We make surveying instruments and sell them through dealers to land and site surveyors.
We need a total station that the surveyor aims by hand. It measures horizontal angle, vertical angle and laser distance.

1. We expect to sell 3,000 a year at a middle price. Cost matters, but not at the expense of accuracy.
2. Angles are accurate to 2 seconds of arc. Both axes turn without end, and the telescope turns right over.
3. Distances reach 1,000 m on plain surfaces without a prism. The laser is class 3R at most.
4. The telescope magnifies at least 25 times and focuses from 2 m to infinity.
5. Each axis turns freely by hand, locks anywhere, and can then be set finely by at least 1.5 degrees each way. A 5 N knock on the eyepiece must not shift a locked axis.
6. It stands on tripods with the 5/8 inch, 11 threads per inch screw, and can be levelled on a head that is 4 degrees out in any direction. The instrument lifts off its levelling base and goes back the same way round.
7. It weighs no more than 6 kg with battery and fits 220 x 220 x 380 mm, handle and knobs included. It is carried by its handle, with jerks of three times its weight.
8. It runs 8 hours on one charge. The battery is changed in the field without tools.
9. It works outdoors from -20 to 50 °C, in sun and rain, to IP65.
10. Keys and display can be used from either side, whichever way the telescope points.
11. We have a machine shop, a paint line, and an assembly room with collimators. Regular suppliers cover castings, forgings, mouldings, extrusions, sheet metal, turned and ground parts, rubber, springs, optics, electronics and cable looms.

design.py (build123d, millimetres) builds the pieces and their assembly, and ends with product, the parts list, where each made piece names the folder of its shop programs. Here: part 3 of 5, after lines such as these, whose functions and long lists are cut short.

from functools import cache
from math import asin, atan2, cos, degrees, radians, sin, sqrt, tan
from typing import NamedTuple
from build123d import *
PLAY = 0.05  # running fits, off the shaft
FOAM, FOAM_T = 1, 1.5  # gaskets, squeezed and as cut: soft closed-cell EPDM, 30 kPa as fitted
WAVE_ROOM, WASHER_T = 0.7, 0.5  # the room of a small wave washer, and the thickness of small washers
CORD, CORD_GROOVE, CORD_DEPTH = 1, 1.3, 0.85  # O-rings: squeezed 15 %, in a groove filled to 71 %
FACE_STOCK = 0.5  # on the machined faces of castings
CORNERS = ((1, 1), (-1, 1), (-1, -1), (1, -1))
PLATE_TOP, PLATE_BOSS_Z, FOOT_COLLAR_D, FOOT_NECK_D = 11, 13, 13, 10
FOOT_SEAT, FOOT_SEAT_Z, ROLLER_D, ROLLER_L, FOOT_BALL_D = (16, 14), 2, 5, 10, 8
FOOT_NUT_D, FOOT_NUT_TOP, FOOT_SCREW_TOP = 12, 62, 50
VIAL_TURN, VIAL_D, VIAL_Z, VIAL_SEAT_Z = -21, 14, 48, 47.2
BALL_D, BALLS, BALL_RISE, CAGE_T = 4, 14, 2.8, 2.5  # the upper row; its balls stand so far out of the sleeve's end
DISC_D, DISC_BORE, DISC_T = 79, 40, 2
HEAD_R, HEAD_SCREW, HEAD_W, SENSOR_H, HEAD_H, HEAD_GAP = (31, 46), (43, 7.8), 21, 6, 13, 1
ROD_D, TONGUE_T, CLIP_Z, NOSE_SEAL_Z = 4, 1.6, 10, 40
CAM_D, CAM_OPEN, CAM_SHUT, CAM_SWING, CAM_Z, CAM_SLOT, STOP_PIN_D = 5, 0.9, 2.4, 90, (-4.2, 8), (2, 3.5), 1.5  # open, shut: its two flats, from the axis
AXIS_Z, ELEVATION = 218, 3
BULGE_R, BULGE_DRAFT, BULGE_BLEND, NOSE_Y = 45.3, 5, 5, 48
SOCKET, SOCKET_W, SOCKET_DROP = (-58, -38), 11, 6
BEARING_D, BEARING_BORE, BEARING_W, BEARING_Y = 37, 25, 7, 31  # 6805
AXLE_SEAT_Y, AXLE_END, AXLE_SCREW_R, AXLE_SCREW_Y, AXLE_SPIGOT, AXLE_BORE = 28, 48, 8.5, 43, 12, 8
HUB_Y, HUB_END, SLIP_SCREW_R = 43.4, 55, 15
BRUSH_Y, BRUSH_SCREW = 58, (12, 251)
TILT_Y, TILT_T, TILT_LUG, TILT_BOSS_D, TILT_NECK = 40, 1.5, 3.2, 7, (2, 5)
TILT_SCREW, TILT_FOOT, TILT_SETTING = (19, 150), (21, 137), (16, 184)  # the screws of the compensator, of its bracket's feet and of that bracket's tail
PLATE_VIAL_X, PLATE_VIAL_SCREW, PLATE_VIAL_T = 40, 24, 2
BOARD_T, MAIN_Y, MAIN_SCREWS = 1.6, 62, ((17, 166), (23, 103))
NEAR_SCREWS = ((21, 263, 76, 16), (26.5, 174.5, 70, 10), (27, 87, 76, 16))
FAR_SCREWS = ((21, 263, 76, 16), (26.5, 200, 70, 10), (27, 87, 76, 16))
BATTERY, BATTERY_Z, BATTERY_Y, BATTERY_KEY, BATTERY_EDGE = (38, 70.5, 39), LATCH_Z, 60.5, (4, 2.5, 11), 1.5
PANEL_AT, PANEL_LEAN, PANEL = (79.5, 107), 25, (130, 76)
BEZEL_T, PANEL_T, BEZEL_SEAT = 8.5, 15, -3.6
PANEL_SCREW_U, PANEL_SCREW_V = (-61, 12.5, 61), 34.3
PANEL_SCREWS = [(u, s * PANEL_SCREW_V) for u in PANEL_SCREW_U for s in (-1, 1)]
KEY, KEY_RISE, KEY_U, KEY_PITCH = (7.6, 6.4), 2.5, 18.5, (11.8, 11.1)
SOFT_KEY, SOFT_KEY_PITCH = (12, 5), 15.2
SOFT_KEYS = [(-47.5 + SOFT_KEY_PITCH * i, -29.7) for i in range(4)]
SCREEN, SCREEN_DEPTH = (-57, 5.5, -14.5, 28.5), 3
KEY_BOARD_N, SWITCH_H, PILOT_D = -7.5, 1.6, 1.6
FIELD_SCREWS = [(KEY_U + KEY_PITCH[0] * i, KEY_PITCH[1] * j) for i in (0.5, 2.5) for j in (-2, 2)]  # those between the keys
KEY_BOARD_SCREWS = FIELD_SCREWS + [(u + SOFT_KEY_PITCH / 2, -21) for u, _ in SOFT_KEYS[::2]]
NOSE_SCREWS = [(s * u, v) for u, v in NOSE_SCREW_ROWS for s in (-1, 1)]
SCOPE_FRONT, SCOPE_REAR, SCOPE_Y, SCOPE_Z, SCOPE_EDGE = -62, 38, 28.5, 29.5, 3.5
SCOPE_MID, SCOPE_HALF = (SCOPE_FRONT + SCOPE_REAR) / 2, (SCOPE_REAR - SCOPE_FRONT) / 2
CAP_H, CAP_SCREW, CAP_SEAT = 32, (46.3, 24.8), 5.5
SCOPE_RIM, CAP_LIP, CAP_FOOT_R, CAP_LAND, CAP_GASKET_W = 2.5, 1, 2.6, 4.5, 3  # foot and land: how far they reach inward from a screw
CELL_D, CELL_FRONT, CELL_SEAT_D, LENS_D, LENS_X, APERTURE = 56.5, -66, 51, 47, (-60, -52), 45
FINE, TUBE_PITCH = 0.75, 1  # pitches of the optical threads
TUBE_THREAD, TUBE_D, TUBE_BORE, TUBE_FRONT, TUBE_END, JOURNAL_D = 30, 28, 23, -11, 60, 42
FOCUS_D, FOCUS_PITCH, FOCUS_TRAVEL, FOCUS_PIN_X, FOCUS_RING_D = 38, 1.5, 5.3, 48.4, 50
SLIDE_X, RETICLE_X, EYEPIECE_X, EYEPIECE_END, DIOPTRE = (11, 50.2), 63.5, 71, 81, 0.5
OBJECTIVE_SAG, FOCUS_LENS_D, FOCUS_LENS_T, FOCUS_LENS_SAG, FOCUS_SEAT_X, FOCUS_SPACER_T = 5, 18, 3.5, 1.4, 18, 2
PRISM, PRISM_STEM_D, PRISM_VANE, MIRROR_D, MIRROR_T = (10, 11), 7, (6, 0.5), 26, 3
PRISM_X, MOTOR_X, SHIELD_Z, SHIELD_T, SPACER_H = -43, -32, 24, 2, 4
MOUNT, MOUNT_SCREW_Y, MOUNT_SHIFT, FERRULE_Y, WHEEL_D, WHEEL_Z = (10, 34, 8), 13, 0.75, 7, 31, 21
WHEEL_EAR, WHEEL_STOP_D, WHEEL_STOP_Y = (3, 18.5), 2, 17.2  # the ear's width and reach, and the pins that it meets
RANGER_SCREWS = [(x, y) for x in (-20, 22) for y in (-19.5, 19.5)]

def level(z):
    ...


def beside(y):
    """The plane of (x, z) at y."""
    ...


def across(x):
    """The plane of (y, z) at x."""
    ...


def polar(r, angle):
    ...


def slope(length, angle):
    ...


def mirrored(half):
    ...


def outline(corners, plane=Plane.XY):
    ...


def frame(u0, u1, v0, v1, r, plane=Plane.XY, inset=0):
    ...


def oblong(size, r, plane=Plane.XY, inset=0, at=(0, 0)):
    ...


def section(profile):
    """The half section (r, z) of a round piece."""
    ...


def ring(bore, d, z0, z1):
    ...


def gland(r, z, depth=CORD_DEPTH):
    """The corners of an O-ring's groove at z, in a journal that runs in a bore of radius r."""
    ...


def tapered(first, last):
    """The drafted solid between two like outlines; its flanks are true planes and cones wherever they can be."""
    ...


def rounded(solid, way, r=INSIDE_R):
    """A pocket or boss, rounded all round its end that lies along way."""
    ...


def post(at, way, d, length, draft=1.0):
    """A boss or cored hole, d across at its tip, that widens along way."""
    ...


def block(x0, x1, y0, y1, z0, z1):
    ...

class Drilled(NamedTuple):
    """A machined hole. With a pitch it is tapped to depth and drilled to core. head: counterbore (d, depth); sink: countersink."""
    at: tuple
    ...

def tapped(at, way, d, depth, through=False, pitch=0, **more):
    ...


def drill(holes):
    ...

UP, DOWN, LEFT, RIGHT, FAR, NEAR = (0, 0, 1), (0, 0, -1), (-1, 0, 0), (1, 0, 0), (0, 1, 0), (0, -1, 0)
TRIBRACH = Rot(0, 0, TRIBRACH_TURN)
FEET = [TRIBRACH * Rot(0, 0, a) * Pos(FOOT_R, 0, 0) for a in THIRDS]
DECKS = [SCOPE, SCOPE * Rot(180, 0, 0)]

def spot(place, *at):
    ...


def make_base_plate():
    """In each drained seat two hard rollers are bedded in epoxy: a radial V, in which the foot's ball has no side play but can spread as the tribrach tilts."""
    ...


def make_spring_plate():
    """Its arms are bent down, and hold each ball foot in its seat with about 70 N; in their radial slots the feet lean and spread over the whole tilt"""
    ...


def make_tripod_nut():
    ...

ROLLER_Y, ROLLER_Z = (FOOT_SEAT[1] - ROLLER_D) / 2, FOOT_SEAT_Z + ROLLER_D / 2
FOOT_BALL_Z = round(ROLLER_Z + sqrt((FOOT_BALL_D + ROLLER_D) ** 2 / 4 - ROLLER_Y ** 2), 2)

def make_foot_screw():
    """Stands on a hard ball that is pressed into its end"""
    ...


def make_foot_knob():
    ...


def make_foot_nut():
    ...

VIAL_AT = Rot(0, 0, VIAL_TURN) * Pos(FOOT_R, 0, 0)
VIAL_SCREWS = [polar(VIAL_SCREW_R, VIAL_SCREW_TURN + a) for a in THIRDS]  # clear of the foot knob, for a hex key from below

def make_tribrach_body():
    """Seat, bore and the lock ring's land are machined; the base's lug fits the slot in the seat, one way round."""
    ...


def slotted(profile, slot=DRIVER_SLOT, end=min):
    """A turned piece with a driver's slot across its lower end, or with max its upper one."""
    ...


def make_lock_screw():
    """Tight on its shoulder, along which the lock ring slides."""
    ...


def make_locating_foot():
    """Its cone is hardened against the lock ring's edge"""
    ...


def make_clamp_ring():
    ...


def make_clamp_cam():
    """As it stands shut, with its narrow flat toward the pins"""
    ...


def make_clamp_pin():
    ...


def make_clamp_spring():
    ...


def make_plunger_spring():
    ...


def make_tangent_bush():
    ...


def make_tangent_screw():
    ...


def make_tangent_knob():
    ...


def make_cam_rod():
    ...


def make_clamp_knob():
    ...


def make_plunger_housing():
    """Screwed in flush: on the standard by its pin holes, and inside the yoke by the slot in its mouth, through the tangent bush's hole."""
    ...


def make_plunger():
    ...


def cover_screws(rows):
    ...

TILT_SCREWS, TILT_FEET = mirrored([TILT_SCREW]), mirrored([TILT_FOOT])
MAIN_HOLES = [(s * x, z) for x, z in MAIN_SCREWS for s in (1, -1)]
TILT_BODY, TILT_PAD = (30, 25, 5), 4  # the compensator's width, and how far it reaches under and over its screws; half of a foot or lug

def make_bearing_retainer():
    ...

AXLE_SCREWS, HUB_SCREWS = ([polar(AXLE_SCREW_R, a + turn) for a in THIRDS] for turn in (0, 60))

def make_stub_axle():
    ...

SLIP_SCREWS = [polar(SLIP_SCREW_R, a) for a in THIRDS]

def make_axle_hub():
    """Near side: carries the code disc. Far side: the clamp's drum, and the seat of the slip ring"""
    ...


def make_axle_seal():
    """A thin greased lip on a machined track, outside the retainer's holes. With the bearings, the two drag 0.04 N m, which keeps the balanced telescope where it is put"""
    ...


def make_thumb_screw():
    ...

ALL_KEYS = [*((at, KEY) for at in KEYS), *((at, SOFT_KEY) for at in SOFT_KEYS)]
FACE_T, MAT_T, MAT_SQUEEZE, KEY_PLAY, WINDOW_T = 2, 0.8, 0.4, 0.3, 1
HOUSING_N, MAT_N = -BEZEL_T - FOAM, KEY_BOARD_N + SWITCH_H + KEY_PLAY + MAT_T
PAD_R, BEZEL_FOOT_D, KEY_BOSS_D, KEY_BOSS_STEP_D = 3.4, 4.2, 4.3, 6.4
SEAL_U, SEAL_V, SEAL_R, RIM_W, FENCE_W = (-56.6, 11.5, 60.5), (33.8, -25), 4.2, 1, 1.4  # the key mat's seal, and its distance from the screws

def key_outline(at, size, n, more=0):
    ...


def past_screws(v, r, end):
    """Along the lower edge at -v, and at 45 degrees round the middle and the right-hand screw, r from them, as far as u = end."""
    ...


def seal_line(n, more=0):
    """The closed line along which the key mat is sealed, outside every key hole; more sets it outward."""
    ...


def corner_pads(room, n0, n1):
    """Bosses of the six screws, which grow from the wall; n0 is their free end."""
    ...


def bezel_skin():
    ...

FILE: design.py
def key_fence():
    """A wall behind the bezel's face, all round the keys, on which the key mat seals; it runs into the screws' bosses"""
    (_, waist, right), (edge, arm) = SEAL_U, SEAL_V
    left, half, root = PANEL_SCREW_U[0] + PAD_R, FENCE_W / 2, FENCE_W / 2 + 0.05
    outer = lambda n, w: outline([(left - w, -edge - w), (right + w, -edge - w), (right + w, edge + w), (waist - w, edge + w), (waist - w, arm + w), (left - w, arm + w)], level(n))
    with BuildPart() as fence:
        add(tapered(outer(MAT_N, half), outer(-FACE_T, root)))
        add(tapered(seal_line(MAT_N, -half), seal_line(-FACE_T, -root)), mode=Mode.SUBTRACT)
        add([post((*at, MAT_N), UP, KEY_BOSS_STEP_D, -FACE_T - MAT_N, 1) for at in FIELD_SCREWS])
    return fence.part


def bezel_room():
    u0, u1, v0, v1 = SCREEN
    with BuildPart() as room:
        add(corner_pads(rounded(tapered(oblong(PANEL, 3.5, level(-BEZEL_T), 2), oblong(PANEL, 3.5, level(-FACE_T), 2.2)), UP), -BEZEL_T, 0))
        add(tapered(frame(u0, u1, v0, v1, 1, level(-SCREEN_DEPTH), -2.5), frame(u0, u1, v0 - 2, v1, 1, level(-FACE_T), -2.7)), mode=Mode.SUBTRACT)
        add([key_fence(), *(post((*at, KEY_BOARD_N), UP, KEY_BOSS_D, 6, 1) for at in KEY_BOARD_SCREWS)], mode=Mode.SUBTRACT)
        add([post((*at, -1.5), DOWN, PILOT_D - 0.05, 6.5, 0.5) for at in KEY_BOARD_SCREWS])
    return room.part


def make_bezel():
    with BuildPart() as bezel:
        add(bezel_skin())
        add(bezel_room(), mode=Mode.SUBTRACT)
        # the screws draw these feet onto the housing, and so squeeze the gasket by a third
        add([Pos(at) * tube(2.3, BEZEL_FOOT_D, HOUSING_N, -BEZEL_T) for at in PANEL_SCREWS])
    return bezel.part


MAT_POSTS = [(KEY_U + KEY_PITCH[0] * (i + 0.5), KEY_PITCH[1] * j) for i in range(3) for j in range(-2, 3) if abs(j) < 2 or i == 1] + [(u + SOFT_KEY_PITCH / 2, v) for u, v in SOFT_KEYS]


def make_key_mat():
    """One unbroken web of 40 Shore A under all the keys, each of which works a switch on the board. The board squeezes its rim and the collars
    round its four holes by 13 %, and so presses the web on the bezel's fence and bosses with 0.25 N/mm."""
    under = MAT_N - MAT_T
    with BuildPart() as mat:
        extrude(seal_line(under, RIM_W / 2), MAT_T, dir=UP)
        add([tapered(key_outline(at, size, MAT_N), key_outline(at, size, KEY_RISE, -0.15)) for at, size in ALL_KEYS])
        fillet(mat.edges().group_by(Axis.Z)[-1], 0.8)
        add([post((*at, KEY_BOARD_N), UP, 2.2, under - KEY_BOARD_N, 3) for at in MAT_POSTS])
        with BuildSketch(level(under)):
            add(seal_line(0, RIM_W / 2))
            add(seal_line(0, -RIM_W / 2), mode=Mode.SUBTRACT)
            with Locations(*FIELD_SCREWS):
                Circle(KEY_BOSS_D / 2 + RIM_W)
        extrude(amount=under - KEY_BOARD_N + MAT_SQUEEZE, dir=DOWN)
        add([post((*at, MAT_N), DOWN, KEY_BOSS_D, 5, 0) for at in FIELD_SCREWS], mode=Mode.SUBTRACT)
    return mat.part


def make_screen_window():
    with BuildPart() as window:
        extrude(frame(*SCREEN, 1, inset=-2.5), WINDOW_T, dir=UP)
    return window.part


KEY_BOARD_U, KEY_BOARD_V, KEY_BOARD_R = 61.5, SEAL_V[0] + 0.9, PAD_R + 0.2
KEY_BOARD = past_screws(KEY_BOARD_V, KEY_BOARD_R, KEY_BOARD_U)
KEY_BOARD = [(-KEY_BOARD_U, KEY_BOARD[-1][1]), *((PANEL_SCREW_U[0] + KEY_BOARD_R, v) for v in (KEY_BOARD[-1][1], -KEY_BOARD_V)), *KEY_BOARD]
KEY_BOARD += [(u, -v) for u, v in reversed(KEY_BOARD)]
FLEX_U = -42  # the display's flat cable goes round the board's upper edge, through a notch
PANEL_BOARD = [*KEY_BOARD[:-3], *((FLEX_U + u, v) for u, v in ((6, KEY_BOARD_V), (6, 31.5), (-6, 31.5), (-6, KEY_BOARD_V))), *KEY_BOARD[-3:]]


def bare_board(corners, holes, d):
    with BuildPart() as board:
        with BuildSketch():
            add(outline([(u, v, 1) for u, v in corners]))
            with Locations(*holes):
                Circle(d / 2, mode=Mode.SUBTRACT)
        extrude(amount=BOARD_T)
    return board.part


def make_panel_board():
    return bare_board(PANEL_BOARD, KEY_BOARD_SCREWS, 2.4)


HOUSING_MOUTH = (-33, 33, -8, 24)  # the looms' way into the yoke


def housing_room():
    floor = -PANEL_T + 2
    with BuildPart() as room:
        add(corner_pads(tapered(oblong(PANEL, 3.5, level(HOUSING_N), 2.3), oblong(PANEL, 3.5, level(floor), 2.5)), HOUSING_N, -PANEL_T))
        add([post((*at, -PANEL_T + 0.9), UP, PILOT_D - 0.05, 5, 0.5) for at in PANEL_SCREWS])
        add([post((*at, -PANEL_T - FOAM), UP, 3.4, 2.5 + FOAM, 1) for at in NOSE_SCREWS])
        add(tapered(frame(*HOUSING_MOUTH, 3, level(-PANEL_T)), frame(*HOUSING_MOUTH, 3, level(floor), -0.15)))
    return room.part


def make_panel_housing():
    with BuildPart() as housing:
        add(tapered(oblong(PANEL, 3.5, level(HOUSING_N)), oblong(PANEL, 3.5, level(-PANEL_T), 0.2)))
        fillet(housing.edges().group_by(Axis.Z)[0], 1.5)
        # the screws draw these feet onto the yoke, and so squeeze the gasket by a third
        add([post((*at, -PANEL_T - FOAM), UP, 6, FOAM, 3) for at in NOSE_SCREWS])
        add(housing_room(), mode=Mode.SUBTRACT)
    return housing.part


def make_panel_gasket():
    """It grips the bezel's feet, and so closes round each screw."""
    with BuildPart() as gasket:
        with BuildSketch():
            add(oblong(PANEL, 3.5))
            add(oblong(PANEL, 3.5, inset=2.6), mode=Mode.SUBTRACT)
            with Locations(*PANEL_SCREWS):
                Circle(PAD_R + 0.1)
                Circle(BEZEL_FOOT_D / 2, mode=Mode.SUBTRACT)
        extrude(amount=FOAM_T)
    return gasket.part


def make_nose_gasket():
    with BuildPart() as gasket:
        with BuildSketch():
            for inset, mode in ((0, Mode.ADD), (4, Mode.SUBTRACT)):
                add(frame(-NOSE_Y + 0.5, NOSE_Y - 0.5, -22.5, 36.5, 5, inset=inset), mode=mode)
        extrude(amount=FOAM_T)
    return gasket.part


MAIN_BOARD = mirrored([(27, 99), (27, 109), (21, 109), (21, 183), (26, 183), (26, 215)])


def make_main_board():
    return bare_board(MAIN_BOARD, MAIN_HOLES, 2.7)


# ---------------------------------------------------------------- telescope
CAP_SCREWS = [(s * CAP_SCREW[0], t * CAP_SCREW[1]) for s, t in CORNERS]
SCOPE_HOLES = [
    *(tapped((SCOPE_MID + x, y, s * SCOPE_Z), (0, 0, -s), 2.5, 6) for x, y in CAP_SCREWS for s in (1, -1)),
    *(tapped((x, y, s * SHIELD_Z), (0, 0, -s), 2.5, 6.5) for x, y in RANGER_SCREWS for s in (1, -1)),
    *(tapped((x, s * AXLE_SEAT_Y, z), (0, -s, 0), 2.5, 7, True) for x, z in AXLE_SCREWS for s in (1, -1)),
    *(Drilled((0, s * AXLE_SEAT_Y, 0), (0, -s, 0), AXLE_SPIGOT, 7, reamed=True) for s in (1, -1)),
    tapped((SCOPE_REAR, 0, 0), LEFT, TUBE_THREAD, 6.5, True, TUBE_PITCH),
]
AXLE_SPOT_D = 30


CAST_Z, CELL_BORE_L = SCOPE_Z + FACE_STOCK, 10


@cache
def scope_room():
    """The upper half of the body's hollow; the lower one is its like"""
    draft = slope(CAST_Z, 1.5)
    rib = lambda x0, x1, y0, y1, top, r: tapered(frame(x0, x1, y0, y1, r, level(top)), frame(x0, x1, y0, y1, r, inset=-slope(top, 1.5)))
    with BuildPart() as room:
        add(tapered(*(frame(SCOPE_FRONT + 5, SCOPE_REAR - 5, -SCOPE_Y + SCOPE_RIM, SCOPE_Y - SCOPE_RIM, 1.2, level(z), inset) for z, inset in ((CAST_Z, 0), (0, draft)))))
        ribs = [rib(*sorted((SCOPE_MID + x - CAP_LAND * x / abs(x), SCOPE_MID + 2 * x)), *sorted((y - CAP_LAND * y / abs(y), 2 * y)), CAST_Z, CAP_LAND) for x, y in CAP_SCREWS]
        ribs += [rib(x - 2.7, x + 2.7, *sorted((y - 2.7 * y / abs(y), 2 * y)), SHIELD_Z, 2.6) for x, y in RANGER_SCREWS]
        ribs += [rib(-10, 13, *sorted((s * 22.5, s * 40)), 14, 2) for s in (1, -1)]
        add(ribs, mode=Mode.SUBTRACT)
    return room.part


def scope_cores():
    return [post((SCOPE_FRONT - FACE_STOCK, 0, 0), RIGHT, CELL_SEAT_D - 1, CELL_BORE_L, -3), post((SCOPE_REAR + FACE_STOCK, 0, 0), LEFT, TUBE_THREAD - 2, 7.5, -3)]


@cache
def scope_casting():
    """With stock on both rims and both ends."""
    with BuildPart() as body:
        with BuildSketch():
            add(frame(SCOPE_FRONT, SCOPE_REAR, -SCOPE_Y, SCOPE_Y, SCOPE_EDGE))
            add(outline([(x, s * (SCOPE_Y - SCOPE_EDGE - y)) for s in (-1, 1) for x, y in ((SCOPE_FRONT - FACE_STOCK, 1), (SCOPE_FRONT, 0), (SCOPE_REAR, 0), (SCOPE_REAR + FACE_STOCK, 1))[::-s]]))
        extrude(amount=CAST_Z, both=True)
        for cut in (scope_room(), Rot(180, 0, 0) * scope_room(), *scope_cores()):
            add(cut, mode=Mode.SUBTRACT)
    return body.part


def make_telescope_body():
    """The rims of the caps' gaskets are milled flat, and so are the ends, which space the objective from the reticle."""
    with BuildPart() as body:
        add(scope_casting())
        add(block(SCOPE_FRONT, SCOPE_REAR, -2 * SCOPE_Y, 2 * SCOPE_Y, -SCOPE_Z, SCOPE_Z), mode=Mode.INTERSECT)
        add([post((0, s * AXLE_SEAT_Y, 0), (0, s, 0), AXLE_SPOT_D, 1, 0) for s in (1, -1)], mode=Mode.SUBTRACT)
        add(post((SCOPE_FRONT, 0, 0), RIGHT, CELL_SEAT_D, CELL_BORE_L, 0), mode=Mode.SUBTRACT)
        drill(SCOPE_HOLES)
    return body.part


def cap_body(wall=0):
    half = [(SCOPE_HALF - wall, 0), (SCOPE_HALF - 3.5 - 0.85 * wall, 27 - 0.9 * wall, 17 - wall), (17, CAP_H - wall, 60)]
    with BuildPart() as body:
        extrude(outline(mirrored(half), beside(0)), SCOPE_Y, both=True)
        extrude(outline(mirrored([(SCOPE_Y - wall, 0), (SCOPE_Y - wall - slope(40, 2.5), 40)]), across(0)), 60, both=True, mode=Mode.INTERSECT)
        fillet([e for e in body.edges() if e.center().Z > 1 and abs(e.center().Y) > 10], SCOPE_EDGE - wall)
    return body.part


def scallop(x, y, z, r, draft):
    """Open to the corner of the cap."""
    span = (*sorted((x - r * x / abs(x), x * 1.3)), *sorted((y - r * y / abs(y), y * 1.6)))
    return tapered(frame(*span, r, level(z)), frame(*span, r, level(CAP_H), -slope(CAP_H - z, draft)))


def cap_skin():
    with BuildPart() as skin:
        add(cap_body())
        add([scallop(x, y, CAP_SEAT, 2.8, 1.5) for x, y in CAP_SCREWS], mode=Mode.SUBTRACT)
        add([post((x, y, 0), UP, 2.8, CAP_SEAT + 1, 1) for x, y in CAP_SCREWS], mode=Mode.SUBTRACT)
    return skin.part


def inside_rim(inset, reach):
    """What lies so far inside the cap's outline, and so far from its screws."""
    with BuildSketch() as inside:
        add(oblong((2 * SCOPE_HALF, 2 * SCOPE_Y), 0, inset=inset))
        for x, y in CAP_SCREWS:
            add(frame(*sorted((x - reach * x / abs(x), 2 * x)), *sorted((y - reach * y / abs(y), 2 * y)), reach), mode=Mode.SUBTRACT)
    return inside.sketch.face()


def cap_room():
    with BuildPart() as room:
        add(cap_body(SCOPE_RIM))
        add([scallop(x, y, 0, CAP_LAND + 0.2, 1.5) for x, y in CAP_SCREWS], mode=Mode.SUBTRACT)
        extrude(inside_rim(CAP_LIP, CAP_FOOT_R), FOAM, dir=UP)
    return room.part


def make_telescope_cap():
    """Its lip and corners stop on the body. The gasket lies in the rebate behind them, inside the screws, and is squeezed by a third; that takes 15 N in all, so the screws need only 0.05 N m."""
    with BuildPart() as cap:
        add(cap_skin())
        add(cap_room(), mode=Mode.SUBTRACT)
    return cap.part


def make_cap_gasket():
    with BuildPart() as gasket:
        with BuildSketch():
            for more, mode in ((0.1, Mode.ADD), (0.1 + CAP_GASKET_W, Mode.SUBTRACT)):
                add(inside_rim(CAP_LIP + more, CAP_FOOT_R + more), mode=mode)
        extrude(amount=FOAM_T)
    return gasket.part


SIGHT_L, SIGHT_Z = 22, 9


def make_peep_sight():
    """A tube on a stem and a foot, drawn along y for the mould."""
    with BuildPart() as sight:
        extrude(outline(mirrored([(6, 0), (6, 1.6, 0.6), (1.4, 1.8, 0.8), (1.3, SIGHT_Z)]), across(0)), 6, both=True)
        extrude(outline(mirrored([(5.8, -6), (6, 0), (5.8, 6)])), SIGHT_Z, dir=UP, mode=Mode.INTERSECT)
        add(post((-SIGHT_L / 2, 0, SIGHT_Z), RIGHT, 7, SIGHT_L, 0))
        fillet(sight.edges().filter_by(GeomType.CIRCLE).filter_by(lambda e: abs(e.center().X) > SIGHT_L / 2 - 1), 0.8)
        add(post((-SIGHT_L / 2, 0, SIGHT_Z), RIGHT, 3.4, SIGHT_L, 1), mode=Mode.SUBTRACT)
    return sight.part


CELL_END, LENS_THREAD = LENS_X[1] + 2, 48
CELL = [(25.5, CELL_FRONT, -0.3), (CELL_D / 2, CELL_FRONT, -0.6), (CELL_D / 2, SCOPE_FRONT), ((CELL_SEAT_D - PLAY) / 2, SCOPE_FRONT), ((CELL_SEAT_D - PLAY) / 2, SCOPE_FRONT + 6, -0.4), (24.8, SCOPE_FRONT + 6),
        (24.8, CELL_END, -0.4), (APERTURE / 2, CELL_END), (APERTURE / 2, LENS_X[1]), (LENS_D / 2 + PLAY, LENS_X[1]), (LENS_D / 2 + PLAY, LENS_X[0] + 1.6), (24.1, LENS_X[0] + 1.6), (24.1, LENS_X[0]), (LENS_THREAD / 2, LENS_X[0]),
        (LENS_THREAD / 2, CELL_FRONT + 2, -0.3), (25.5, CELL_FRONT + 2)]
CELL_HOLES = [Drilled((*polar(26.8, a), CELL_FRONT), UP, 1.2, 1.5) for a in (25, 205)]


def make_objective_cell():
    """On the collimator it is turned by its pin holes until the coupling prism's knife edge lies along the elevation axis, and is glued so."""
    with BuildPart() as cell:
        revolve(section(CELL), Axis.Z)
        drill(CELL_HOLES)
    return cell.part


LENS_RING = [(23, CELL_FRONT + 2.5), (LENS_THREAD / 2, CELL_FRONT + 2.5), (LENS_THREAD / 2, LENS_X[0], -0.4), (APERTURE / 2, LENS_X[0]), (APERTURE / 2, CELL_FRONT + 3.5)]
RING_SLOT = (1.5, 1)


def make_lens_ring():
    return slotted(LENS_RING, RING_SLOT)


# The line of sight: the objective (f 100) would focus at x = 41, behind the selective mirror's glass. The focusing lens (f -57) carries that image to the reticle, through an erecting prism
# that lengthens the path by 16. With its vertex at x = 9.8 that is for infinity, at f 225, and at 18.9 for 1.5 m; it travels from 8.6 to 19.2. The eyepiece (f 7.5) gives 30 x.
# The red beam turns back at the selective mirror and aside at the coupling prism, and so has its focus 25.3 from the axis, on the chip of each diode.
JOURNAL_R, TUBE_FLANGE = (JOURNAL_D - 2 * PLAY) / 2, SCOPE_REAR + 3
HOLDER_THREAD, RING_SEALS = 24, (SCOPE_REAR + 1.7, TUBE_END + 1.5)
RING_SEAL_DEPTH = 0.89  # the focus ring turns on two soft greased O-rings, squeezed 11 %: they press with 18 N in all, and drag 0.08 N m
FOCUS_TUBE = [(TUBE_BORE / 2, TUBE_FRONT), (13.5, TUBE_FRONT, -0.4), (13.5, SCOPE_REAR - 7), (TUBE_THREAD / 2, SCOPE_REAR - 5.5), (TUBE_THREAD / 2, SCOPE_REAR - 1.6), (14.3, SCOPE_REAR - 1.6), (14.3, SCOPE_REAR),
              (JOURNAL_R, SCOPE_REAR, -0.3), *gland(JOURNAL_D / 2, RING_SEALS[0], RING_SEAL_DEPTH), (JOURNAL_R, TUBE_FLANGE, -0.3), ((TUBE_D - PLAY) / 2, TUBE_FLANGE), ((TUBE_D - PLAY) / 2, TUBE_END, -0.4),
              (HOLDER_THREAD / 2, TUBE_END), (HOLDER_THREAD / 2, TUBE_END - 3.6), (12.2, TUBE_END - 3.6), (12.2, TUBE_END - 4.9), (TUBE_BORE / 2, TUBE_END - 4.9)]

FOCUS_SLOT_W, FOCUS_SLOT_L = 2.05, 2 * FOCUS_TRAVEL + 0.2


def spanner_holes(z):
    return [Drilled((0, s * 18, z), DOWN, 2, 1.5) for s in (1, -1)]


TUBE_HOLES = spanner_holes(TUBE_FLANGE)


def make_focus_tube():
    """Guides the focusing slide; its slot keeps slide and nut from turning"""
    with BuildPart() as tube:
        revolve(section(FOCUS_TUBE), Axis.Z)
        with BuildSketch(across(-TUBE_D)):
            with Locations((0, FOCUS_PIN_X)):
                SlotCenterToCenter(FOCUS_SLOT_L, FOCUS_SLOT_W, rotation=90)
        extrude(amount=TUBE_D, mode=Mode.SUBTRACT)
        drill(TUBE_HOLES)
    return tube.part


SLIDE_R, SLIDE_FLAT, SLIDE_SPRING_X = (TUBE_BORE - PLAY) / 2, 10.2, 30
FOCUS_SLIDE = [(FOCUS_LENS_D / 2, SLIDE_X[0]), (SLIDE_R, SLIDE_X[0], -0.4), (SLIDE_R, SLIDE_X[1], -0.4), (8, SLIDE_X[1]), (8, FOCUS_SEAT_X), (FOCUS_LENS_D / 2, FOCUS_SEAT_X)]
SLIDE_HOLES = [Drilled((-TUBE_BORE / 2, 0, FOCUS_PIN_X), RIGHT, 2.05, 4), Drilled((0, SLIDE_R, SLIDE_SPRING_X), NEAR, 3, 4, head=(3.7, 1), reamed=True)]


def make_focus_slide():
    """A spring plunger holds it on the two edges of its flat with 3 N, six times its weight, so that the lens neither drops nor cocks"""
    with BuildPart() as slide:
        revolve(section(FOCUS_SLIDE), Axis.Z)
        add(block(-TUBE_D, TUBE_D, -TUBE_D, -SLIDE_FLAT, *SLIDE_X), mode=Mode.SUBTRACT)
        drill(SLIDE_HOLES)
    return slide.part


FOCUS_LENS_X = FOCUS_SEAT_X - FOCUS_SPACER_T
FOCUS_SPACER = [(8, FOCUS_LENS_X), ((FOCUS_LENS_D - 2 * PLAY) / 2, FOCUS_LENS_X), ((FOCUS_LENS_D - 2 * PLAY) / 2, FOCUS_SEAT_X), (8, FOCUS_SEAT_X)]


def make_focus_spacer():
    """Parted off 0.5 to 3.5 thick, in steps of 0.25, and chosen on the collimator for each objective: that takes up 1.2 % of its focal length either way"""
    with BuildPart() as spacer:
        revolve(section(FOCUS_SPACER), Axis.Z)
    return spacer.part


FOCUS_NUT_X = (TUBE_FLANGE + FOCUS_TRAVEL, TUBE_END - FOCUS_TRAVEL)
FOCUS_NUT = [(TUBE_D / 2, FOCUS_NUT_X[0], -0.3), (FOCUS_D / 2, FOCUS_NUT_X[0], -0.6), (FOCUS_D / 2, FOCUS_NUT_X[1], -0.6), (TUBE_D / 2, FOCUS_NUT_X[1], -0.3)]
FOCUS_NUT_HOLE = Drilled((-FOCUS_D / 2, 0, FOCUS_PIN_X), RIGHT, 1.98, 6, reamed=True)


def make_focus_nut():
    """Threaded over its whole length; its pin lies under the thread's root"""
    with BuildPart() as nut:
        revolve(section(FOCUS_NUT), Axis.Z)
        drill([FOCUS_NUT_HOLE])
    return nut.part


FOCUS_RING = [(JOURNAL_D / 2, SCOPE_REAR + 0.3, -0.3), (FOCUS_RING_D / 2, SCOPE_REAR + 0.3, -0.8), (FOCUS_RING_D / 2, TUBE_END - 5, -0.8), (23.3, TUBE_END - 5), (23.3, TUBE_END + 3, -0.8),
              (JOURNAL_D / 2, TUBE_END + 3, -0.3), (JOURNAL_D / 2, TUBE_END - PLAY), (FOCUS_D / 2, TUBE_END - PLAY), (FOCUS_D / 2, TUBE_FLANGE + PLAY), (JOURNAL_D / 2, TUBE_FLANGE + PLAY)]


def make_focus_ring():
    with BuildPart() as grip:
        revolve(section(FOCUS_RING), Axis.Z)
    return grip.part


ERECTOR_D, ERECTOR_END, EYEPIECE_THREAD, COVER_THREAD, RETICLE_D = 14, RETICLE_X - 2.5, 16, 26, 10
HOLDER_FLANGE, RETICLE_CELL_X, RETICLE_CELL_R, RETICLE_SHIFT = TUBE_END + 3, (RETICLE_X - 1.5, RETICLE_X + 2.9), 6.75, 0.75
HOLDER_NECK, HOLDER_RELIEF = (12.3, HOLDER_FLANGE + 3.2), (RETICLE_CELL_X[1] + 0.2, RETICLE_CELL_X[1] + 1.5)
RETICLE_HOLDER = [(ERECTOR_D / 2, TUBE_END - 4.4), (HOLDER_THREAD / 2, TUBE_END - 4.4, -0.5), (HOLDER_THREAD / 2, TUBE_END - 1.3), (11.4, TUBE_END - 1.3), (11.4, TUBE_END), (JOURNAL_R, TUBE_END, -0.3),
                  *gland(JOURNAL_D / 2, RING_SEALS[1], RING_SEAL_DEPTH), (JOURNAL_R, HOLDER_FLANGE, -0.3), (HOLDER_NECK[0], HOLDER_FLANGE), HOLDER_NECK, (COVER_THREAD / 2, HOLDER_NECK[1]), (COVER_THREAD / 2, EYEPIECE_X, -0.5),
                  (EYEPIECE_THREAD / 2, EYEPIECE_X), (EYEPIECE_THREAD / 2, HOLDER_RELIEF[1]), (8.2, HOLDER_RELIEF[1]), (8.2, HOLDER_RELIEF[0]), (RETICLE_CELL_R + RETICLE_SHIFT, HOLDER_RELIEF[0]),
                  (RETICLE_CELL_R + RETICLE_SHIFT, RETICLE_CELL_X[0]), (4, RETICLE_CELL_X[0]), (4, ERECTOR_END), (ERECTOR_D / 2, ERECTOR_END)]
RETICLE_SCREWS = [tapped((*polar(HOLDER_NECK[0], a), HOLDER_FLANGE + 1.6), (*polar(-1, a), 0), 2, 5, True) for a in (0, 90, 180, 270)]
HOLDER_HOLES = [*RETICLE_SCREWS, *spanner_holes(HOLDER_FLANGE)]


def make_reticle_holder():
    with BuildPart() as holder:
        revolve(section(RETICLE_HOLDER), Axis.Z)
        drill(HOLDER_HOLES)
    return holder.part


RETICLE_CELL = [(4, RETICLE_CELL_X[0]), (RETICLE_CELL_R, RETICLE_CELL_X[0], -0.2), (RETICLE_CELL_R, RETICLE_CELL_X[1], -0.2), (RETICLE_D / 2, RETICLE_CELL_X[1]), (RETICLE_D / 2, RETICLE_X), (4, RETICLE_X)]


def make_reticle_cell():
    """Turned by its slot until the hair is plumb; four set screws then hold it, and shift the line of sight by up to 11 minutes each way"""
    return slotted(RETICLE_CELL, RING_SLOT, max)


EYE_COLLAR, EYE_SEAL_D = (EYEPIECE_X + DIOPTRE, EYEPIECE_X + DIOPTRE + 1.5), 21
EYE_STOP = EYE_COLLAR[1] + DIOPTRE
EYE_SEAL_X, COVER_END, COVER_SEAT = EYE_STOP + 1.2, EYE_STOP + 2.5, HOLDER_FLANGE + CORD_DEPTH
RETICLE_COVER = [(14.2, HOLDER_FLANGE), (15.5, HOLDER_FLANGE, -0.3), (15.5, COVER_END, -1.5), (EYE_SEAL_D / 2, COVER_END), (EYE_SEAL_D / 2, EYE_STOP, -0.3), (13.2, EYE_STOP), (13.2, EYE_STOP - 1.3),
                 (COVER_THREAD / 2, EYE_STOP - 1.3), (COVER_THREAD / 2, COVER_SEAT), (14.2, COVER_SEAT)]


def make_reticle_cover():
    """Seals the reticle's screws in, and is the eyepiece's outer stop"""
    with BuildPart() as cover:
        revolve(section(RETICLE_COVER), Axis.Z)
    return cover.part


EYE_FRONT, EYE_GRIP_D = HOLDER_RELIEF[0] + DIOPTRE + 0.2, 20.5
EYEPIECE = [(5, EYE_FRONT), (EYEPIECE_THREAD / 2, EYE_FRONT, -0.5), (EYEPIECE_THREAD / 2, EYE_COLLAR[0] - 1.3), (7.4, EYE_COLLAR[0] - 1.3), (7.4, EYE_COLLAR[0]), (11.5, EYE_COLLAR[0], -0.2), (11.5, EYE_COLLAR[1], -0.2),
            (EYE_SEAL_D / 2 - PLAY, EYE_COLLAR[1]), *gland(EYE_SEAL_D / 2, EYE_SEAL_X), (EYE_SEAL_D / 2 - PLAY, COVER_END), (EYE_GRIP_D / 2, COVER_END + 0.4), (EYE_GRIP_D / 2, EYEPIECE_END, -1),
            (7, EYEPIECE_END), (3, EYEPIECE_END - 2), (3, EYEPIECE_END - 3), (5, EYEPIECE_END - 3)]


def make_eyepiece():
    """Its collar stops it at 9 dioptres each way, clear of the deck as the telescope is plunged; an O-ring seals it and keeps its setting"""
    with BuildPart() as eyepiece:
        revolve(section(EYEPIECE), Axis.Z)
    return eyepiece.part


# The rangefinder measures twice for each distance: along the line of sight, and along an inner path of fixed length, whose phase it subtracts.
# For the inner path both wheels turn half round: the shutter's prism folds the beam into a fibre.
# Each wheel's ear meets a pin at both ends of that half turn. It is glued with its ear on a pin and its motor on a known step; before the laser is lit, and before each distance,
# the motor is stepped more than half a turn against the pin, and the filter's densities are counted from there.
SHIELD, MODULE_D, MOTOR_D, FERRULE_D = (-49, 29, -23.5, 23.5), 6, 8, 2.5
WIRE_WAYS, GROMMET_BORE, GROMMET_D = ((2, 14.5), (2, -14.5)), 12, 14  # they pass the 8-way plug
SHIELD_TOP, MOUNT_SCREWS = SHIELD_Z + SHIELD_T, [(PRISM_X, s * MOUNT_SCREW_Y) for s in (1, -1)]
SHIELD_HOLES = [*((x, y, 2.8) for x, y in RANGER_SCREWS), (MOTOR_X, 0, MOTOR_D + 0.2), *((*at, GROMMET_D) for at in WIRE_WAYS)]
WHEEL_STOPS = [(MOTOR_X - (WHEEL_EAR[0] + WHEEL_STOP_D) / 2, s * WHEEL_STOP_Y) for s in (1, -1)]
SHIELD_DRILLED = [*(tapped((*at, SHIELD_T), DOWN, 2.5, SHIELD_T, True) for at in MOUNT_SCREWS), *(Drilled((*at, SHIELD_T), DOWN, WHEEL_STOP_D - 0.02, SHIELD_T, reamed=True) for at in WHEEL_STOPS)]


def shield_blank():
    with BuildSketch() as blank:
        add(frame(*SHIELD, 2))
        for x, y, d in SHIELD_HOLES:
            with Locations((x, y)):
                Circle(d / 2, mode=Mode.SUBTRACT)
        with Locations((PRISM_X, 2.7)):
            SlotCenterToCenter(5.4, MODULE_D + 2, rotation=90, mode=Mode.SUBTRACT)
    return blank.sketch.face()


def make_shield():
    """Chassis of the rangefinder"""
    with BuildPart() as shield:
        extrude(shield_blank(), SHIELD_T)
        drill(SHIELD_DRILLED)
    return shield.part


MOUNT_SET_SCREW = tapped((-MOUNT[0] / 2, 0, MOUNT[2] - 2.5), RIGHT, 2, 2.3, True)
MOUNT_HOLES = [Drilled((0, 0, MOUNT[2]), DOWN, MODULE_D, MOUNT[2], reamed=True), Drilled((0, FERRULE_Y, MOUNT[2]), DOWN, FERRULE_D + 0.1, MOUNT[2]),
               *(Drilled((0, y, MOUNT[2]), DOWN, 2.5 + 2 * MOUNT_SHIFT, MOUNT[2]) for _, y in MOUNT_SCREWS), MOUNT_SET_SCREW]


def make_diode_mount():
    """On the collimator the diode is slid into focus and locked by the set screw; the mount is then shifted until the spot lies on the cross-hair, by up to 7 mrad, and clamped"""
    with BuildPart() as mount:
        extrude(oblong(MOUNT[:2], 0), MOUNT[2], dir=UP)
        drill(MOUNT_HOLES)
    return mount.part


LASER_BOARD = [(-27, -23), (26, -23), (26, 23), (8, 23), (8, 14), (-4, 14), (-4, 23), (-27, 23)]
RECEIVER_BOARD = [(x, -y) for x, y in reversed(LASER_BOARD)]


def make_laser_board():
    return bare_board(LASER_BOARD, RANGER_SCREWS, 2.7)


def make_receiver_board():
    return bare_board(RECEIVER_BOARD, RANGER_SCREWS, 2.7)


# ---------------------------------------------------------------- bought parts
def turned(profile):
    with BuildPart() as part:
        revolve(section(profile), Axis.Z)
    return part.part


def tube(bore, d, z0, z1):
    with BuildPart() as part:
        revolve(ring(bore, d, z0, z1), Axis.Z)
    return part.part


def socket_screw(d, length):
    head = {2: 3.8, 2.5: 4.5}[d]
    with BuildPart() as screw:
        revolve(section([(0, -length), (d / 2, -length, -0.2), (d / 2, 0), (head / 2, 0), (head / 2, d, -0.2), (0, d)]), Axis.Z)
        with BuildSketch(level(d)):
            RegularPolygon(0.39 * d, 6, major_radius=False)
        extrude(amount=-0.55 * d, mode=Mode.SUBTRACT)
    return screw.part


def pan_screw(d, length):
    head, high = {2: (4, 1.6), 2.5: (5, 2.1), 3: (5.6, 2.4), 4: (8, 3.1)}[d]
    with BuildPart() as screw:
        revolve(section([(0, -length), (d / 2, -length, -0.2), (d / 2, 0), (head / 2, 0), (head / 2, high, 0.55 * high), (0, high)]), Axis.Z)
        add([Rot(0, 0, a) * block(-0.5 * d, 0.5 * d, -0.1 * d, 0.1 * d, 0.45 * high, high) for a in (0, 90)], mode=Mode.SUBTRACT)
    return screw.part


def sunk_screw(d, length):
    with BuildPart() as screw:
        revolve(section([(0, -length), (d / 2, -length, -0.3), (d / 2, -0.62 * d), (1.12 * d, 0), (0, 0)]), Axis.Z)
        with BuildSketch():
            RegularPolygon(0.32 * d, 6, major_radius=False)
        extrude(amount=-0.4 * d, mode=Mode.SUBTRACT)
    return screw.part


def set_screw(d, length):
    with BuildPart() as screw:
        revolve(section([(0, -length), (d / 2, -length, -0.12 * d), (d / 2, 0), (0, 0)]), Axis.Z)
        with BuildSketch():
            RegularPolygon(0.24 * d, 6, major_radius=False)
        extrude(amount=-0.39 * length, mode=Mode.SUBTRACT)
    return screw.part


def dowel(d, length):
    return turned([(0, 0), (d / 2, 0, -0.1 * d), (d / 2, length, -0.1 * d), (0, length)])


def in_hole(hole, depth):
    """The place of a piece that stands so deep in a hole, with its z pointing out."""
    return Plane(Vector(hole.at) + Vector(hole.way) * depth, z_dir=-Vector(hole.way)).location


def make_cam_clip():
    with BuildPart() as clip:
        revolve(ring(3.2, 7, 0, 0.6), Axis.Z)
        add(block(0, 4, -1.35, 1.35, 0, 0.6), mode=Mode.SUBTRACT)
    return clip.part


def o_ring(bore):
    return Torus((bore + CORD) / 2, CORD / 2)


def lens(d, z0, z1, front, rear):
    """front, rear: how far each face bulges at the middle."""
    with BuildPart() as glass:
        with BuildSketch(Plane.XZ):
            with BuildLine():
                for z, sag in ((z0, -front), (z1, rear)):
                    r = (d * d / 4 + sag * sag) / (2 * sag) if sag else 0
                    RadiusArc((0, z + sag), (d / 2, z), r) if sag else Line((0, z), (d / 2, z))
                Line((d / 2, z0), (d / 2, z1))
                Line((0, z0 - front), (0, z1 + rear))
            make_face()
        revolve(axis=Axis.Z)
    return glass.part


def make_objective():
    with BuildPart() as glass:
        add(lens(APERTURE - 0.4, *LENS_X, OBJECTIVE_SAG, 0))
        revolve(ring(APERTURE - 1, LENS_D, *LENS_X), Axis.Z)
    return glass.part


def make_coupling_prism():
    """Two mirror faces meet in a knife edge on the line between the diodes, and split the pupil: the upper one sends the laser out through the objective's upper half,
    and the lower one turns the echo from its lower half down to the photodiode. A black vane behind the edge hides the diodes from each other. Its stem is cemented to the objective."""
    (high, wide), (vane, t) = PRISM, PRISM_VANE
    base = PRISM_X - high / 2
    with BuildPart() as prism:
        extrude(outline(mirrored([(high / 2, base - 0.5), (high / 2, base), (t / 2, PRISM_X - t / 2), (t / 2, PRISM_X + vane)]), beside(0)), wide / 2, both=True)
        add(post((0, 0, LENS_X[1]), UP, PRISM_STEM_D, base - LENS_X[1], 0))
    return prism.part


def make_wheel():
    """Shutter or filter, as it stands for a sight: its folding prism is turned away from the diode, and its ear lies on a stop pin."""
    half, (wide, reach) = FERRULE_Y / 2 + 1.5, WHEEL_EAR
    with BuildPart() as wheel:
        revolve(ring(1.03, WHEEL_D, WHEEL_Z, WHEEL_Z + 1), Axis.Z)
        add(block(-wide / 2, wide / 2, WHEEL_D / 2 - 1, reach, WHEEL_Z, WHEEL_Z + 1))
        extrude(outline([(-FERRULE_Y / 2 + y, WHEEL_Z + z) for y, z in ((-half, 0), (0, -half), (half, 0))], across(MOTOR_X - PRISM_X)), 1.5, both=True)
    return wheel.part


def drilled_blocks(blocks, holes):
    with BuildPart() as unit:
        add([block(*b) for b in blocks])
        add([post((x, y, -30), UP, d, 60, 0) for x, y, d in holes], mode=Mode.SUBTRACT)
    return unit.part


HEAD_HOLES = [(HEAD_SCREW[0], s * HEAD_SCREW[1], 2.2) for s in (1, -1)]


def make_line_sensor():
    return drilled_blocks([(*HEAD_R, -HEAD_W / 2, HEAD_W / 2, 0, SENSOR_H)], HEAD_HOLES)


def make_encoder_lamp():
    bridge = SENSOR_H + DISC_T + 2 * HEAD_GAP
    return drilled_blocks([(DISC_D / 2 + HEAD_GAP, HEAD_R[1], -HEAD_W / 2, HEAD_W / 2, SENSOR_H, HEAD_H), (HEAD_R[0] + 2, HEAD_R[1], -4, 4, bridge, HEAD_H)], HEAD_HOLES)


def make_compensator():
    """With the axis plumb it is tapped round on its two screws until one reading is zero, and clamped; its bracket's setting screw then zeroes the other."""
    x, (width, under, over) = TILT_SCREW[0], TILT_BODY
    return drilled_blocks([(-width / 2, width / 2, -over, under, -4, 12), (-x - 3.5, x + 3.5, -TILT_PAD, TILT_PAD, 0, TILT_LUG)], [(u, 0, 3.4) for u, _ in TILT_SCREWS])


def make_brush_block():
    reach = BRUSH_SCREW[1] - AXIS_Z - 4
    return drilled_blocks([(-15, 15, -3, 3, 0, 1.5), (-6, 6, -3, 3, 0, 6), *((-0.4, 0.4, 0, reach, z, z + 0.6) for z in (0.4, 1.9, 3.4, 4.9))], [(s * BRUSH_SCREW[0], 0, 2.2) for s in (1, -1)])


SLIP_SLEEVE = HUB_END - AXLE_SEAT_Y + 6


def make_slip_ring():
    """Its lead runs through the axle in a plastic sleeve; the axle's bore passes the 4-way plug."""
    with BuildPart() as rotor:
        revolve(section([(0, 0), (2, 0), (2, -SLIP_SLEEVE), (AXLE_BORE / 2 - 0.1, -SLIP_SLEEVE, -0.4), (AXLE_BORE / 2 - 0.1, 0), (18, 0), (18, 1.5), (4, 1.5), (4, 10), (0, 10)]), Axis.Z)
        add([post((*at, 0), UP, 2.2, 1.5, 0) for at in SLIP_SCREWS], mode=Mode.SUBTRACT)
    return rotor.part


def slab(size, r, z0, z1):
    with BuildPart() as unit:
        extrude(oblong(size, r, level(z0)), z1 - z0, dir=UP)
    return unit.part


def make_display():
    with BuildPart() as display:
        extrude(frame(*SCREEN, 1, inset=-2), 3.4, dir=UP)
    return display.part


VIAL_HOLES = [tapped((*at, 0), UP, 2, 4, True) for at in VIAL_SCREWS]


def make_circular_vial():
    """Three screws draw it onto a rubber ring, and so set its bubble."""
    with BuildPart() as vial:
        revolve(section([(0, 0), (VIAL_D / 2, 0), (VIAL_D / 2, 8, 0.8), (0, 8)]), Axis.Z)
        drill(VIAL_HOLES)
    return vial.part


def make_plate_vial():
    """Stands on a heel at one end; at the other its screw draws it onto a wave washer, and so sets its bubble."""
    y, top = PLATE_VIAL_SCREW, WAVE_ROOM + PLATE_VIAL_T
    with BuildPart() as vial:
        extrude(oblong((10, 2 * y + 8), 2, level(WAVE_ROOM)), PLATE_VIAL_T, dir=UP)
        add([post((0, -16, top + 1.5), FAR, 6.5, 32, 0), block(-5, 5, -y - 2, -y + 2, 0, WAVE_ROOM)])
        add([post((0, s * y, 0), UP, 2.7, top, 0) for s in (1, -1)], mode=Mode.SUBTRACT)
    return vial.part


def make_data_socket():
    """Angled, so that its plug lies level and passes over the tribrach."""
    with BuildPart() as socket:
        extrude(oblong((SOCKET_W, SOCKET_W), 1.5), SOCKET_DROP + 4.5, dir=DOWN)
        add(post((0, 0, 0), UP, 7, 6, 0))
        add(post((0, 0, -SOCKET_DROP), NEAR, 7, SOCKET_W, 0), mode=Mode.SUBTRACT)
    return socket.part


def make_battery():
    width, high, deep = BATTERY_KEY
    with BuildPart() as pack:
        extrude(oblong(BATTERY[:2], 3), BATTERY[2], dir=UP)
        fillet(pack.edges().filter_by(Plane.XY), BATTERY_EDGE)
        add(block(-width / 2, width / 2, -BATTERY[1] / 2, high - BATTERY[1] / 2, 0, deep), mode=Mode.SUBTRACT)
    return pack.part


# ---------------------------------------------------------------- plugs on the boards, by the boards' own coordinates
PLUG_H, BIAS_PLUG_H = 4.3, 7
MAIN_PLUGS = {"battery": (-14, 114), "front panel": (-14, 124), "front head": (-14, 135.5), "socket": (-14, 147), "button": (-14, 156.5), "upper head": (-17, 190), "speaker": (0, 106),
              "rear panel": (14, 115), "rear head": (14, 126.5), "compensator": (14, 137), "slip ring": (14, 147.7), "plummet": (14, 157.8), "lower head": (17, 190)}
PANEL_PLUG = (20, 17)
LASER_PLUGS = {"slip ring": (14, 9), "link": (-10, 9), "laser": (-22, 5.5), "motor": (-22, -5.5)}
RECEIVER_PLUGS = {"link": (-10, -9), "diode": (-22, 5.5), "motor": (-22, -5.5)}
RANGER_Z = SHIELD_TOP + SPACER_H
MODULE_Z, MOTOR_Z, FERRULE_L = (23.6, 37.6), (23, 35), 10.5


def loom(d, body, *points, place=Location()):
    """A cable along straight runs, with bends of a little over three diameters."""
    points = [Vector(spot(place, *p)) for p in points]
    ways = [(b - a).normalized() for a, b in zip(points, points[1:])]
    through = [(points[0], ways[0])]
    for p, a, b in zip(points[1:], ways, ways[1:]):
        cut = 3.1 * d * tan(radians(a.get_angle(b)) / 2)
        through += [(p - a * cut, a), (p + b * cut, b)]
    through.append((points[-1], ways[-1]))
    kept = [t for t, before in zip(through, [None, *through]) if not before or (t[0] - before[0]).length > 0.3]
    return {"d": d, "finish": "black rubber", "through": [[body, [round(v, 2) for v in p], [round(v, 4) for v in way]] for p, way in kept]}


def main_loom(name, d, edge, *points):
    """Leaves its plug on the main board, and goes round the board's edge."""
    x, z = MAIN_PLUGS[name]
    top = -MAIN_Y - BOARD_T - PLUG_H
    over = top - 3.2 * d
    return loom(d, "yoke", (x, top, z), (x, over, z), *([(edge[0], over, edge[1])] if edge else []), *points)


def pair(cable, red=1):
    """A red and a black wire, side by side."""
    return [{**cable, "finish": colour, "through": [[body, [round(v + s * 0.38 * cable["d"], 2) for v in at], way] for body, at, way in cable["through"]]} for s, colour in ((red, "red rubber"), (-red, "black rubber"))]


def copies(name, *numbers):
    return [f"{name}-{k}" for k in numbers]


def span(name, first, last):
    return copies(name, *range(first, last + 1))


def put(names, way=None, travel=40, **more):
    return {"put": [names] if isinstance(names, str) else names, **({"from": list(way), "travel": travel} if way else {}), **more}


def made(name, material, finish, **more):
    return {name: {"folder": name.lower().replace(" ", "_"), "material": material, "finish": finish, **more}}


def thread(male, d, pitch, start, end):
    return {"male": male, "d": d, "pitch": pitch, "from": list(start) if isinstance(start, tuple) else [0, 0, start], "to": list(end) if isinstance(end, tuple) else [0, 0, end]}


def threads(holes):
    return [thread(False, h.d, h.pitch, h.at, tuple(a + w * h.depth for a, w in zip(h.at, h.way))) for h in holes if h.pitch]


if __name__ == "__main__":
    foot_screw, foot_knob, foot_nut, locating_foot, lock_screw = make_foot_screw(), make_foot_knob(), make_foot_nut(), make_locating_foot(), make_lock_screw()
    foot_cap = turned([(0, -2), (4.8, -2, -0.3), (4.8, 0), (FOOT_NUT_D / 2, 0), (FOOT_NUT_D / 2, 1.5, 0.6), (0, 1.5)])
    stop_washer, lock_washer, small_washer, spacer = tube(4.3, 9, 0, 0.8), tube(5.3, 10, 0, WAVE_ROOM), tube(2.7, 6, 0, WASHER_T), tube(2.7, 4.5, 0, SPACER_H)
    foot_ball, roller, wheel_stop, clamp_cam, stop_pin = Sphere(FOOT_BALL_D / 2), dowel(ROLLER_D, ROLLER_L), dowel(WHEEL_STOP_D, 6), make_clamp_cam(), tube(0.9, STOP_PIN_D + 0.03, 0, 5)
    ball, code_disc, line_sensor, encoder_lamp = Sphere(BALL_D / 2), tube(DISC_BORE, DISC_D, 0, DISC_T), make_line_sensor(), make_encoder_lamp()
    clamp_ring, clamp_pin, clamp_spring, cam_rod, cam_clip, clamp_knob = make_clamp_ring(), make_clamp_pin(), make_clamp_spring(), make_cam_rod(), make_cam_clip(), make_clamp_knob()
    tangent_bush, tangent_screw, tangent_knob = make_tangent_bush(), make_tangent_screw(), make_tangent_knob()
    plunger_housing, plunger, plunger_spring = make_plunger_housing(), make_plunger(), make_plunger_spring()
    inner_ring, outer_ring, retainer = tube(BEARING_BORE, 28.8, 0, BEARING_W), tube(29.3, BEARING_D, 0, BEARING_W), make_bearing_retainer()
    stub_axle, axle_hub, axle_seal, thumb_screw = make_stub_axle(), make_axle_hub(), make_axle_seal(), make_thumb_screw()
    bezel, key_mat, window, display, panel_board, panel_housing = make_bezel(), make_key_mat(), make_screen_window(), make_display(), make_panel_board(), make_panel_housing()
    panel_gasket, nose_gasket, cap, cap_gasket, shield = make_panel_gasket(), make_nose_gasket(), make_telescope_cap(), make_cap_gasket(), make_shield()
    pan = {size: pan_screw(*size) for size in ((2, 5), (2, 6), (2, 10), (2.5, 6), (2.5, 10), (2.5, 12), (2.5, 16), (3, 6), (3, 8), (4, 6))}
    socket = {size: socket_screw(*size) for size in ((2, 8), (2, 16), (2.5, 8), (2.5, 10), (2.5, 12), (2.5, 20))}
    sunk = {size: sunk_screw(*size) for size in ((3, 8), (3, 12), (4, 10))}
    grub = {size: set_screw(*size) for size in ((2, 3), (2, 5), (3, 4))}
    small_ring, nose_ring, large_ring = o_ring(ROD_D), o_ring(8), o_ring(40)
    diode, ferrule = post((0, 0, MODULE_Z[0]), UP, MODULE_D - 0.03, MODULE_Z[1] - MODULE_Z[0], 0), post((0, 0, MODULE_Z[0]), UP, FERRULE_D, FERRULE_L, 0)
    motor = turned([(0.55, MOTOR_Z[0]), (MOTOR_D / 2, MOTOR_Z[0]), (MOTOR_D / 2, SHIELD_TOP), (4.5, SHIELD_TOP), (4.5, SHIELD_TOP + 0.7), (MOTOR_D / 2, SHIELD_TOP + 0.7), (MOTOR_D / 2, MOTOR_Z[1]),
                    (0, MOTOR_Z[1]), (0, 33), (0.55, 33)])
    rotor, wheel, diode_mount = turned([(0, WHEEL_Z - 0.2), (0.5, WHEEL_Z - 0.2), (0.5, 32.95), (0, 32.95)]), make_wheel(), make_diode_mount()
    lip = GROMMET_D / 2 + 1
    grommet = turned([(GROMMET_BORE / 2, -1), (lip, -1, -0.4), (lip, 0), (GROMMET_D / 2, 0), (GROMMET_D / 2, SHIELD_T), (lip, SHIELD_T), (lip, SHIELD_T + 1, -0.4), (GROMMET_BORE / 2, SHIELD_T + 1)])
    slide_plunger = turned([(0, -3.4), (1.51, -3.4, -0.3), (1.51, 0), (1.75, 0), (1.75, 0.6), (0.9, 0.6), (0.2, 1.02), (0, 1.02)])
    mounts = [deck * Pos(PRISM_X, 0, SHIELD_TOP) for deck in DECKS]
    cover_places = [(Plane((x, side * seat, z), z_dir=(0, side, 0)).location, length) for side, rows in ((-1, NEAR_SCREWS), (1, FAR_SCREWS)) for x, z, seat, length in cover_screws(rows)]
    along_arm = Rot(0, 90, 0)

    assembly = Compound(children=[
        TRIBRACH * make_base_plate(),  # Base plate-1
        TRIBRACH * Pos(0, 0, PLATE_BOSS_Z) * make_spring_plate(),  # Spring plate-1
        TRIBRACH * make_tripod_nut(),  # Tripod nut-1
        *[foot * Pos(-ROLLER_L / 2, s * ROLLER_Y, ROLLER_Z) * along_arm * roller for foot in FEET for s in (1, -1)],  # Seat roller
        *[foot * Pos(0, 0, FOOT_BALL_Z) * foot_ball for foot in FEET],  # Foot ball
        *[foot * foot_screw for foot in FEET],  # Foot screw
        *[foot * foot_knob for foot in FEET],  # Foot knob
        *[foot * foot_nut for foot in FEET],  # Foot nut
        *[foot * Pos(0, 0, FOOT_SCREW_TOP) * stop_washer for foot in FEET],  # Stop washer
        *[foot * Pos(0, 0, FOOT_SCREW_TOP + 0.8) * pan[4, 6] for foot in FEET],  # Stop screw
        *[foot * Pos(0, 0, FOOT_NUT_TOP) * foot_cap for foot in FEET],  # Foot cap
        TRIBRACH * make_tribrach_body(),  # Tribrach body-1
        TRIBRACH * VIAL_AT * Pos(0, 0, (VIAL_SEAT_Z + VIAL_Z) / 2) * small_ring,  # Vial cushion-1
        TRIBRACH * VIAL_AT * Pos(0, 0, VIAL_Z) * make_circular_vial(),  # Circular vial-1
